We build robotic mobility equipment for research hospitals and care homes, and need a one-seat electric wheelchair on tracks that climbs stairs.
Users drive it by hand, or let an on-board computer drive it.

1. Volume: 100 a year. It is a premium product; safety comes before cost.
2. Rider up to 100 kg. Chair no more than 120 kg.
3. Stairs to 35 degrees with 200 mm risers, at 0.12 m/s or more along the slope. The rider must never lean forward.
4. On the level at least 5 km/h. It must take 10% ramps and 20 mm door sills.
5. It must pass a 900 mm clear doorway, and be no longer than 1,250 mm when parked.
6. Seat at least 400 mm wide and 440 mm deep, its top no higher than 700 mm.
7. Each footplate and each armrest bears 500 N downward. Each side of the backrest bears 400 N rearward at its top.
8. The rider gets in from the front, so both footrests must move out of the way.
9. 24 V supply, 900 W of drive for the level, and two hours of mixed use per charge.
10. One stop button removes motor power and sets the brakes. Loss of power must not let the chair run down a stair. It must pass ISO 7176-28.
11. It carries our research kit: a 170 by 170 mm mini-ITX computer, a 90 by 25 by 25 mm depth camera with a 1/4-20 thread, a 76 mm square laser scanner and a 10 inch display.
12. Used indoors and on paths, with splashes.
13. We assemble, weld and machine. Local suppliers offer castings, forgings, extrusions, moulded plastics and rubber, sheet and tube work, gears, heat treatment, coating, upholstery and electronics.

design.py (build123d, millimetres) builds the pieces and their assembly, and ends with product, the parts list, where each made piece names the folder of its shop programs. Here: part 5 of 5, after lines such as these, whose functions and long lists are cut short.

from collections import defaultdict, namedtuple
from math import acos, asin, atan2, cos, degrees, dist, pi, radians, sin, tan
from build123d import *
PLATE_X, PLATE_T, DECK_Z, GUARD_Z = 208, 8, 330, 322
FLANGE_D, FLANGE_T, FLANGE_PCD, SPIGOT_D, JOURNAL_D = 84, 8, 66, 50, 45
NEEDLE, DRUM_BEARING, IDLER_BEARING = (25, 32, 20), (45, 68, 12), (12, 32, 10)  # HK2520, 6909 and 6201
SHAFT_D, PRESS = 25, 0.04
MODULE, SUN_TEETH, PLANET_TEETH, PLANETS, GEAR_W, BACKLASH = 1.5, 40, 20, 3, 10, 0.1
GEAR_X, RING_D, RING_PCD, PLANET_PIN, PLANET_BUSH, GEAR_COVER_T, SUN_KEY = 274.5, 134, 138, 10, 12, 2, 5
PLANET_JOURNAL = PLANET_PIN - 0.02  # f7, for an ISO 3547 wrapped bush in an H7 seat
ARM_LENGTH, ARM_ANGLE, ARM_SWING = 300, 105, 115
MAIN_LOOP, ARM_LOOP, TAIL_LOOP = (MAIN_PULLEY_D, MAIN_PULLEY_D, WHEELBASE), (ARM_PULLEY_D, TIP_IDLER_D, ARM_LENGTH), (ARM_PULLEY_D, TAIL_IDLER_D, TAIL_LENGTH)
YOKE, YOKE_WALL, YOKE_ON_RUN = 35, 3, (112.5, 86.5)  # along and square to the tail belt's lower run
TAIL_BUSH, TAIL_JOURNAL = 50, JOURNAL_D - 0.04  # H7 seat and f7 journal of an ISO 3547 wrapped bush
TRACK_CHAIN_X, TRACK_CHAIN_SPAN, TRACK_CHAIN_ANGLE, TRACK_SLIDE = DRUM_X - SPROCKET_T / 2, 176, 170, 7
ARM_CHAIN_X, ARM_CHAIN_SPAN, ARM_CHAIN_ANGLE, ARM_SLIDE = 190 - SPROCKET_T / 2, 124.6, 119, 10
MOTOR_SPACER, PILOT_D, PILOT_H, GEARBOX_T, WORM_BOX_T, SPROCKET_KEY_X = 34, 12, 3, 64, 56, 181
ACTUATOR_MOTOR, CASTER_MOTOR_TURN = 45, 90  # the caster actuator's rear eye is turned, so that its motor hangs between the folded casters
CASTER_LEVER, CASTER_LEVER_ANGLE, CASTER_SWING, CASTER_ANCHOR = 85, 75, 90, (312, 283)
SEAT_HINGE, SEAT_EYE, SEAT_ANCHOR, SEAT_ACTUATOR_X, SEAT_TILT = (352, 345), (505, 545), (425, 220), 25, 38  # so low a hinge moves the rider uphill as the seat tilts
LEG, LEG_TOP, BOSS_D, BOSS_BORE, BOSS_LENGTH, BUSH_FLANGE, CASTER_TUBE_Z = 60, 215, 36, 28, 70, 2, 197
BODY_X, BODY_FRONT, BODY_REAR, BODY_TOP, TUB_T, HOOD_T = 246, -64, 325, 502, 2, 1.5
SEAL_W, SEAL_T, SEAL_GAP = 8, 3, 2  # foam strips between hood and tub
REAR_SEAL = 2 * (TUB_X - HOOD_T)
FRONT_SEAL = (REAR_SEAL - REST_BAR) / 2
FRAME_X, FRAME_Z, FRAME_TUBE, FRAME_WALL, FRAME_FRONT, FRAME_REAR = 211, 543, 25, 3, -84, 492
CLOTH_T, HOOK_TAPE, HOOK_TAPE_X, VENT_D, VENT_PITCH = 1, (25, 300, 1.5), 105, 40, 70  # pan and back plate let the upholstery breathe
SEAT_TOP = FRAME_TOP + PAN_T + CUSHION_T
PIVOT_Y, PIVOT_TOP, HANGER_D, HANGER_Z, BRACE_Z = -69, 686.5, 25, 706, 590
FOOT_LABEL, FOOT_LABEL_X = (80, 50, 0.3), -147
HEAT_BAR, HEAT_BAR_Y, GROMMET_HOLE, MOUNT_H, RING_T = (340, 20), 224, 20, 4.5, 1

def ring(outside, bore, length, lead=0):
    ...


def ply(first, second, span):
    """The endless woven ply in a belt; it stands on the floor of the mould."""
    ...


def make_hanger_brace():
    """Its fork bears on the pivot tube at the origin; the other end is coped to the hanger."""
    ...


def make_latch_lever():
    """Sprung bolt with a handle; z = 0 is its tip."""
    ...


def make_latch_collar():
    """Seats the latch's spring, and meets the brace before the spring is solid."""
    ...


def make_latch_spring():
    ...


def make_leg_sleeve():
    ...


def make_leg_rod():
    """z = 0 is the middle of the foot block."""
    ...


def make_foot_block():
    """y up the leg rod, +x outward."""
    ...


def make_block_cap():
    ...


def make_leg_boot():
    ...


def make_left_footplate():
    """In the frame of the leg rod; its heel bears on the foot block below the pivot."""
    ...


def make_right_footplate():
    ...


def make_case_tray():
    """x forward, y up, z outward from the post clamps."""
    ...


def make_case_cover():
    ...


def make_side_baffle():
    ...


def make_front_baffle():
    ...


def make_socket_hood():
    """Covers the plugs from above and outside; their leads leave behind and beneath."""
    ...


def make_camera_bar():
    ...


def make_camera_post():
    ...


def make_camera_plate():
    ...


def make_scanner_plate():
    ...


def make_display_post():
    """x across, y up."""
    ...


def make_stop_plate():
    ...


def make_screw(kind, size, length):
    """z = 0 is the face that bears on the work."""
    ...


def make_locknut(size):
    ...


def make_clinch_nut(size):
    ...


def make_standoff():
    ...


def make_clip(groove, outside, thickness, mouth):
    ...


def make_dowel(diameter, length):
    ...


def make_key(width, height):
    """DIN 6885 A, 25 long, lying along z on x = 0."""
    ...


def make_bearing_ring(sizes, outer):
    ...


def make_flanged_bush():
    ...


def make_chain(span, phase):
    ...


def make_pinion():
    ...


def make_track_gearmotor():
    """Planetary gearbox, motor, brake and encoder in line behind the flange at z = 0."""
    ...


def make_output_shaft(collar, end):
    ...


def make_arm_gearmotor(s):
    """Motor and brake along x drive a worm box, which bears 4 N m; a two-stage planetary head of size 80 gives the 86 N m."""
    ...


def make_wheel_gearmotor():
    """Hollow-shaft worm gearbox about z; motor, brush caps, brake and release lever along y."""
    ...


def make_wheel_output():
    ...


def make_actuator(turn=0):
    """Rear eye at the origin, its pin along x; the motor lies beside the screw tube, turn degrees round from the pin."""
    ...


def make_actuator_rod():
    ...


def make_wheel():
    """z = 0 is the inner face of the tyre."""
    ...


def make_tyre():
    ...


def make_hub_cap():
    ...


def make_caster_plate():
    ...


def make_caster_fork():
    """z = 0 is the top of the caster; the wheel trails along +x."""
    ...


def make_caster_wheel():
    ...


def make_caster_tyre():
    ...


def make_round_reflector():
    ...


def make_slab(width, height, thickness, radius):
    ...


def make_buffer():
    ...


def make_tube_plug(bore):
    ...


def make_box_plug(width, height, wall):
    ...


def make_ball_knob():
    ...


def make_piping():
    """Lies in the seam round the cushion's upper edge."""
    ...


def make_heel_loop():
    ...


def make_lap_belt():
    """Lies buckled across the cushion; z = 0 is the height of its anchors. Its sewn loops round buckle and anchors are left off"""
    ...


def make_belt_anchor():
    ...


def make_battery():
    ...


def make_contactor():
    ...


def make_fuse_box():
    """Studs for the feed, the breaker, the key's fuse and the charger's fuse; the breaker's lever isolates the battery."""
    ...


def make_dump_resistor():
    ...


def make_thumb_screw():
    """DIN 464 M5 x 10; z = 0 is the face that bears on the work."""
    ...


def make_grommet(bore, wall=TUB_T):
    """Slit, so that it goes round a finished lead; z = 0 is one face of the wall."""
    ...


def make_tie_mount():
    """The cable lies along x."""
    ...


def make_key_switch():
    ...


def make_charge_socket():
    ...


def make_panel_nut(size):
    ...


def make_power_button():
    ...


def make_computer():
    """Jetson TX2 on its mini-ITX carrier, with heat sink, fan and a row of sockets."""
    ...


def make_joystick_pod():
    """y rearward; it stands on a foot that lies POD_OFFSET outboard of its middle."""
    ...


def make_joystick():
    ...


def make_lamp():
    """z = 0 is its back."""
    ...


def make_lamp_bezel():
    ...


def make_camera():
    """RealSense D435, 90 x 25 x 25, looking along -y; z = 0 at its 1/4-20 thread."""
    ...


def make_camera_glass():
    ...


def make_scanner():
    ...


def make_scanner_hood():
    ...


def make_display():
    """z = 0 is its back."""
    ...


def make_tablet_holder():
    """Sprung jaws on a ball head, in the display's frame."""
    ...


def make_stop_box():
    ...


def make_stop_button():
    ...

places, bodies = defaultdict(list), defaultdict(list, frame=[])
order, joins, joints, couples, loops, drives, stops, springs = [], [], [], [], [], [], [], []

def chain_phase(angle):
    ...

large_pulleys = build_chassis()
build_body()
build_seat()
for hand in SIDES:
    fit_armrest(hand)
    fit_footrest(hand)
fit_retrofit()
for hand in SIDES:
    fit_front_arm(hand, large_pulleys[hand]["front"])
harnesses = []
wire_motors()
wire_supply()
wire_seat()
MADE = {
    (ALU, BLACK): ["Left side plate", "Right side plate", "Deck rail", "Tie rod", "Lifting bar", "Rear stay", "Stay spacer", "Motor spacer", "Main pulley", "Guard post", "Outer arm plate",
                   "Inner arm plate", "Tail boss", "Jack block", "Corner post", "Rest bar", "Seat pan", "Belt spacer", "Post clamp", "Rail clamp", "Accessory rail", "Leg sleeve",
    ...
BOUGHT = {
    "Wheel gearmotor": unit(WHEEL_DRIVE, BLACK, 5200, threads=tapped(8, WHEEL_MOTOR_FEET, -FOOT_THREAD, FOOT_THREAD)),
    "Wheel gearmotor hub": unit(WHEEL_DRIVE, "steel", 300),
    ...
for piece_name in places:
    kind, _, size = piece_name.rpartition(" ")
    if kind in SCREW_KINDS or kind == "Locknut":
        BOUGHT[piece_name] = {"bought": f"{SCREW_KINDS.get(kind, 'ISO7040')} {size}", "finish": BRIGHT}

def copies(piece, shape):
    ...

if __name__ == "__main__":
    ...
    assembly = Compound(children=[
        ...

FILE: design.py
        *copies("Hanger brace", make_hanger_brace()),  # Hanger brace
        *copies("Leg sleeve", make_leg_sleeve()),  # Leg sleeve
        *copies("Leg rod", make_leg_rod()),  # Leg rod
        *copies("Leg boot", make_leg_boot()),  # Leg boot
        *copies("Foot block", make_foot_block()),  # Foot block
        *copies("Block cap", make_block_cap()),  # Block cap
        *copies("Right footplate", make_right_footplate()),  # Right footplate
        *copies("Latch lever", make_latch_lever()),  # Latch lever
        *copies("Latch spring", make_latch_spring()),  # Latch spring
        *copies("Latch collar", make_latch_collar()),  # Latch collar
        *copies("Left footplate", make_left_footplate()),  # Left footplate
        *copies("Case tray", make_case_tray()),  # Case tray
        *copies("Case cover", make_case_cover()),  # Case cover
        *copies("Side baffle", make_side_baffle()),  # Side baffle
        *copies("Front baffle", make_front_baffle()),  # Front baffle
        *copies("Socket hood", make_socket_hood()),  # Socket hood
        *copies("Scanner plate", make_scanner_plate()),  # Scanner plate
        *copies("Display post", make_display_post()),  # Display post
        *copies("Stop plate", make_stop_plate()),  # Stop plate
        *copies("Camera bar", make_camera_bar()),  # Camera bar
        *copies("Camera post", make_camera_post()),  # Camera post
        *copies("Camera plate", make_camera_plate()),  # Camera plate
        *copies("Leg plug", make_box_plug(LEG - 10, LEG, 2)),  # Leg plug
        *copies("Caster tube plug", make_tube_plug(20)),  # Caster tube plug
        *copies("Caster plate", make_caster_plate()),  # Caster plate
        *copies("Caster fork", make_caster_fork()),  # Caster fork
        *copies("Caster wheel", make_caster_wheel()),  # Caster wheel
        *copies("Caster tyre", make_caster_tyre()),  # Caster tyre
        *copies("Key 8x7", make_key(8, 7)),  # Key 8x7
        *copies("Drive pin", make_dowel(6, 12)),  # Drive pin
        *copies("Right arm gearmotor", make_arm_gearmotor(-1)),  # Right arm gearmotor
        *copies("Left arm gearmotor", make_arm_gearmotor(1)),  # Left arm gearmotor
        *copies("Arm gearmotor shaft", make_output_shaft(ARM_CHAIN_X - PLATE_X + MOTOR_SPACER - 3.5, 31)),  # Arm gearmotor shaft
        *copies("Pinion", make_pinion()),  # Pinion
        *copies("Needle bearing", ring(NEEDLE[1], NEEDLE[0], NEEDLE[2], 0.5)),  # Needle bearing
        *copies("Key 6x6", make_key(6, 6)),  # Key 6x6
        *copies("Wheel gearmotor", make_wheel_gearmotor()),  # Wheel gearmotor
        *copies("Wheel gearmotor hub", make_wheel_output()),  # Wheel gearmotor hub
        *copies("Arm chain", make_chain(ARM_CHAIN_SPAN, chain_phase(ARM_CHAIN_ANGLE - ARM_ANGLE))),  # Arm chain
        *copies("Track gearmotor", make_track_gearmotor()),  # Track gearmotor
        *copies("Track gearmotor shaft", make_output_shaft(TRACK_CHAIN_X - PLATE_X - 3.5, 41)),  # Track gearmotor shaft
        *copies("Locknut M8", make_locknut(8)),  # Locknut M8
        *copies("Drum bearing outer ring", make_bearing_ring(DRUM_BEARING, True)),  # Drum bearing outer ring
        *copies("Drum bearing inner ring", make_bearing_ring(DRUM_BEARING, False)),  # Drum bearing inner ring
        *copies("Circlip", make_clip(42.5, 51.5, 1.75, 5)),  # Circlip
        *copies("Key 5x5", make_slab(SUN_KEY, SUN_KEY, 12, 0.3)),  # Key 5x5
        *copies("Planet pin", make_dowel(PLANET_JOURNAL, 30)),  # Planet pin
        *copies("Planet bush", ring(PLANET_BUSH + PRESS, PLANET_PIN + PRESS, GEAR_W, 0.3)),  # Planet bush
        *copies("Main ply", ply(*MAIN_LOOP)),  # Main ply
        *copies("Arm ply", ply(*ARM_LOOP)),  # Arm ply
        *copies("Tail ply", ply(*TAIL_LOOP)),  # Tail ply
        *copies("Yoke plug", make_box_plug(YOKE, YOKE, YOKE_WALL)),  # Yoke plug
        *copies("Track chain", make_chain(TRACK_CHAIN_SPAN, chain_phase(TRACK_CHAIN_ANGLE))),  # Track chain
        *copies("Roller clip", make_clip(12, 23, 1.3, 10.5)),  # Roller clip
        *copies("Washer M10", ring(20, 10.5, 2)),  # Washer M10
        *copies("Idler bearing outer ring", make_bearing_ring(IDLER_BEARING, True)),  # Idler bearing outer ring
        *copies("Idler bearing inner ring", make_bearing_ring(IDLER_BEARING, False)),  # Idler bearing inner ring
        *copies("Cam pin", make_dowel(6, 8)),  # Cam pin
        *copies("Hub pin", make_dowel(8, 20)),  # Hub pin
        *copies("Arm idler bolt", make_screw("ISO7380", 12, 95)),  # Arm idler bolt
        *copies("Tail idler bolt", make_screw("ISO7380", 12, 90)),  # Tail idler bolt
        *copies("Locknut M12", make_locknut(12)),  # Locknut M12
        *copies("Hub reflector", make_round_reflector()),  # Hub reflector
        *copies("Tail bush", ring(TAIL_BUSH + PRESS, JOURNAL_D + 0.05, 15, 0.5)),  # Tail bush
        *copies("Wheel", make_wheel()),  # Wheel
        *copies("Tyre", make_tyre()),  # Tyre
        *copies("Hub cap", make_hub_cap()),  # Hub cap
        *copies("Actuator", make_actuator()),  # Actuator
        *copies("Caster actuator", make_actuator(CASTER_MOTOR_TURN)),  # Caster actuator
        *copies("Actuator rod", make_actuator_rod()),  # Actuator rod
        *copies("Pin clip", make_clip(8, 16, 1, 6.5)),  # Pin clip
        *copies("Key switch", make_key_switch()),  # Key switch
        *copies("Key switch nut", make_panel_nut(19)),  # Key switch nut
        *copies("Charge socket", make_charge_socket()),  # Charge socket
        *copies("Charge socket nut", make_panel_nut(24)),  # Charge socket nut
        *copies("Clinch nut M5", make_clinch_nut(5)),  # Clinch nut M5
        *copies("Motor grommet", make_grommet(10)),  # Motor grommet
        *copies("Cable grommet", make_grommet(6)),  # Cable grommet
        *copies("Standoff", make_standoff()),  # Standoff
        *copies("Lamp", make_lamp()),  # Lamp
        *copies("Lamp bezel", make_lamp_bezel()),  # Lamp bezel
        *copies("Thermal pad", make_slab(*HEAT_BAR, 2.5, 1)),  # Thermal pad
        *copies("Battery", make_battery()),  # Battery
        *copies("Battery pad", make_slab(240, 20, 6, 1)),  # Battery pad
        *copies("Contactor", make_contactor()),  # Contactor
        *copies("Fuse box", make_fuse_box()),  # Fuse box
        *copies("Dump resistor", make_dump_resistor()),  # Dump resistor
        *copies("Front seal", make_slab(FRONT_SEAL, SEAL_W, SEAL_T, 0.5)),  # Front seal
        *copies("Rear seal", make_slab(REAR_SEAL, SEAL_W, SEAL_T, 0.5)),  # Rear seal
        *copies("Side seal", make_slab(BODY_REAR - BODY_FRONT, SEAL_W, SEAL_T, 0.5)),  # Side seal
        *copies("Post plug", make_box_plug(40, 20, 2)),  # Post plug
        *copies("Buffer", make_buffer()),  # Buffer
        *copies("Hinge bush", make_flanged_bush()),  # Hinge bush
        *copies("Rail plug", make_box_plug(FRAME_TUBE, FRAME_TUBE, FRAME_WALL)),  # Rail plug
        *copies("Lap belt", make_lap_belt()),  # Lap belt
        *copies("Belt buckle", make_slab(70, 44, 12, 6)),  # Belt buckle
        *copies("Belt anchor", make_belt_anchor()),  # Belt anchor
        *copies("Hinge clip", make_clip(9, 18.5, 1.1, 7.6)),  # Hinge clip
        *copies("Armrest plug", make_box_plug(30, 20, 1.5)),  # Armrest plug
        *copies("Side reflector", make_slab(90, 32, 4, 3)),  # Side reflector
        *copies("Locknut M6", make_locknut(6)),  # Locknut M6
        *copies("Tube plug", make_tube_plug(HANGER_D - 4)),  # Tube plug
        *copies("Friction washer", ring(18, 8.4, 2)),  # Friction washer
        *copies("Heel loop", make_heel_loop()),  # Heel loop
        *copies("Footplate label", make_slab(*FOOT_LABEL, 4)),  # Footplate label
        *copies("Hook tape", make_slab(*HOOK_TAPE, 2)),  # Hook tape
        *copies("Piping", make_piping()),  # Piping
        *copies("Spring pin", make_dowel(3 + 2 * PRESS, 16)),  # Spring pin
        *copies("Keeper pin", make_dowel(6 + 2 * PRESS, 32)),  # Keeper pin
        *copies("Latch knob", make_ball_knob()),  # Latch knob
        *copies("Joystick pod", make_joystick_pod()),  # Joystick pod
        *copies("Joystick", make_joystick()),  # Joystick
        *copies("Clinch nut M3", make_clinch_nut(3)),  # Clinch nut M3
        *copies("Computer", make_computer()),  # Computer
        *copies("Power button", make_power_button()),  # Power button
        *copies("Power button nut", make_panel_nut(12)),  # Power button nut
        *copies("Scanner", make_scanner()),  # Scanner
        *copies("Scanner hood", make_scanner_hood()),  # Scanner hood
        *copies("Tablet holder", make_tablet_holder()),  # Tablet holder
        *copies("Display", make_display()),  # Display
        *copies("Locknut M5", make_locknut(5)),  # Locknut M5
        *copies("Stop box", make_stop_box()),  # Stop box
        *copies("Stop button", make_stop_button()),  # Stop button
        *copies("Camera", make_camera()),  # Camera
        *copies("Camera glass", make_camera_glass()),  # Camera glass
        *copies("Tie mount", make_tie_mount()),  # Tie mount
        *copies("Button screw M3x6", make_screw("ISO7380", 3, 6)),  # Button screw M3x6
        *copies("Button screw M4x10", make_screw("ISO7380", 4, 10)),  # Button screw M4x10
        *copies("Button screw M4x16", make_screw("ISO7380", 4, 16)),  # Button screw M4x16
        *copies("Button screw M4x6", make_screw("ISO7380", 4, 6)),  # Button screw M4x6
        *copies("Button screw M5x10", make_screw("ISO7380", 5, 10)),  # Button screw M5x10
        *copies("Button screw M5x12", make_screw("ISO7380", 5, 12)),  # Button screw M5x12
        *copies("Button screw M5x16", make_screw("ISO7380", 5, 16)),  # Button screw M5x16
        *copies("Button screw M5x20", make_screw("ISO7380", 5, 20)),  # Button screw M5x20
        *copies("Button screw M5x25", make_screw("ISO7380", 5, 25)),  # Button screw M5x25
        *copies("Button screw M5x30", make_screw("ISO7380", 5, 30)),  # Button screw M5x30
        *copies("Button screw M5x35", make_screw("ISO7380", 5, 35)),  # Button screw M5x35
        *copies("Button screw M6x10", make_screw("ISO7380", 6, 10)),  # Button screw M6x10
        *copies("Button screw M6x14", make_screw("ISO7380", 6, 14)),  # Button screw M6x14
        *copies("Button screw M6x16", make_screw("ISO7380", 6, 16)),  # Button screw M6x16
        *copies("Button screw M6x20", make_screw("ISO7380", 6, 20)),  # Button screw M6x20
        *copies("Button screw M6x30", make_screw("ISO7380", 6, 30)),  # Button screw M6x30
        *copies("Button screw M6x40", make_screw("ISO7380", 6, 40)),  # Button screw M6x40
        *copies("Button screw M6x50", make_screw("ISO7380", 6, 50)),  # Button screw M6x50
        *copies("Button screw M8x16", make_screw("ISO7380", 8, 16)),  # Button screw M8x16
        *copies("Button screw M8x20", make_screw("ISO7380", 8, 20)),  # Button screw M8x20
        *copies("Button screw M8x25", make_screw("ISO7380", 8, 25)),  # Button screw M8x25
        *copies("Button screw M8x60", make_screw("ISO7380", 8, 60)),  # Button screw M8x60
        *copies("Button screw M8x80", make_screw("ISO7380", 8, 80)),  # Button screw M8x80
        *copies("Cap screw M10x25", make_screw("ISO4762", 10, 25)),  # Cap screw M10x25
        *copies("Cap screw M5x20", make_screw("ISO4762", 5, 20)),  # Cap screw M5x20
        *copies("Cap screw M6x40", make_screw("ISO4762", 6, 40)),  # Cap screw M6x40
        *copies("Countersunk screw M3x8", make_screw("ISO10642", 3, 8)),  # Countersunk screw M3x8
        *copies("Countersunk screw M4x20", make_screw("ISO10642", 4, 20)),  # Countersunk screw M4x20
        *copies("Countersunk screw M5x14", make_screw("ISO10642", 5, 14)),  # Countersunk screw M5x14
        *copies("Countersunk screw M6x25", make_screw("ISO10642", 6, 25)),  # Countersunk screw M6x25
        *copies("Countersunk screw M8x60", make_screw("ISO10642", 8, 60)),  # Countersunk screw M8x60
        *copies("Set screw M5x16", make_screw("ISO4026", 5, 16)),  # Set screw M5x16
        *copies("Set screw M6x10", make_screw("ISO4026", 6, 10)),  # Set screw M6x10
        *copies("Set screw M8x60", make_screw("ISO4026", 8, 60)),  # Set screw M8x60
        *copies("Thumb screw", make_thumb_screw()),  # Thumb screw
        *copies("Tapping screw 6.3x19", make_screw("TAPPING", 6.3, 19)),  # Tapping screw 6.3x19
        *copies("Tripod screw", make_screw("ISO7380", 6.35, 11)),  # Tripod screw
    ])

    product = {
        "name": "Stair-climbing robotic wheelchair with tracks",
        "yearly": 100,
        "pieces": {**{name: {"folder": name.lower().replace(" ", "_"), "material": material, "finish": finish}
                      for (material, finish), names in MADE.items() for name in names},
                   "Controller board": {"folder": "controller_board", "material": "FR4", "finish": "green plastic"}, **BOUGHT},
        "bodies": bodies,
        "joins": joins,
        "joints": joints,
        "stops": stops,
        "springs": springs,
        "loops": loops,
        "couples": couples,
        "drives": drives,
        "harnesses": harnesses,
        "order": order,
        "tools": [{"on": "Cushion cover-1", "at": [0, 240, SEAT_TOP], "payload_kg": 100}],
        "carries": [{"on": ["Seat pan-1"], "newtons": 1000}],
        "rolls": {"along": [0, -1, 0], "wheels": [["right wheel", "Tyre-1"], ["left wheel", "Tyre-2"]]},  # the casters swivel into line and roll too
        "show": [{"move": {"roll": 300}, "seconds": 1.2},
                 {"move": {"left arm": 80, "right arm": 80, "seat tilt": SEAT_TILT, "tail": 40, "caster lift": CASTER_SWING}, "seconds": 2},
                 {"move": {"left track": 180, "right track": 180, "roll": 550}, "seconds": 1.6, "steady": True},
                 {"move": {"left arm": 0, "right arm": 0, "seat tilt": 0, "tail": 0, "caster lift": 0}, "seconds": 1.6}],
        "spec": {"grams": 120000, "volts": 24, "watts": 900,
                 "loads": [{"on": "Left footplate-1", "newtons": 500, "way": [0, 0, -1]}, {"on": "Armrest rail-1", "newtons": 500, "way": [0, 0, -1]},
                           {"on": "Back cane-1", "newtons": 400, "way": [0, 1, 0]}]},
    }
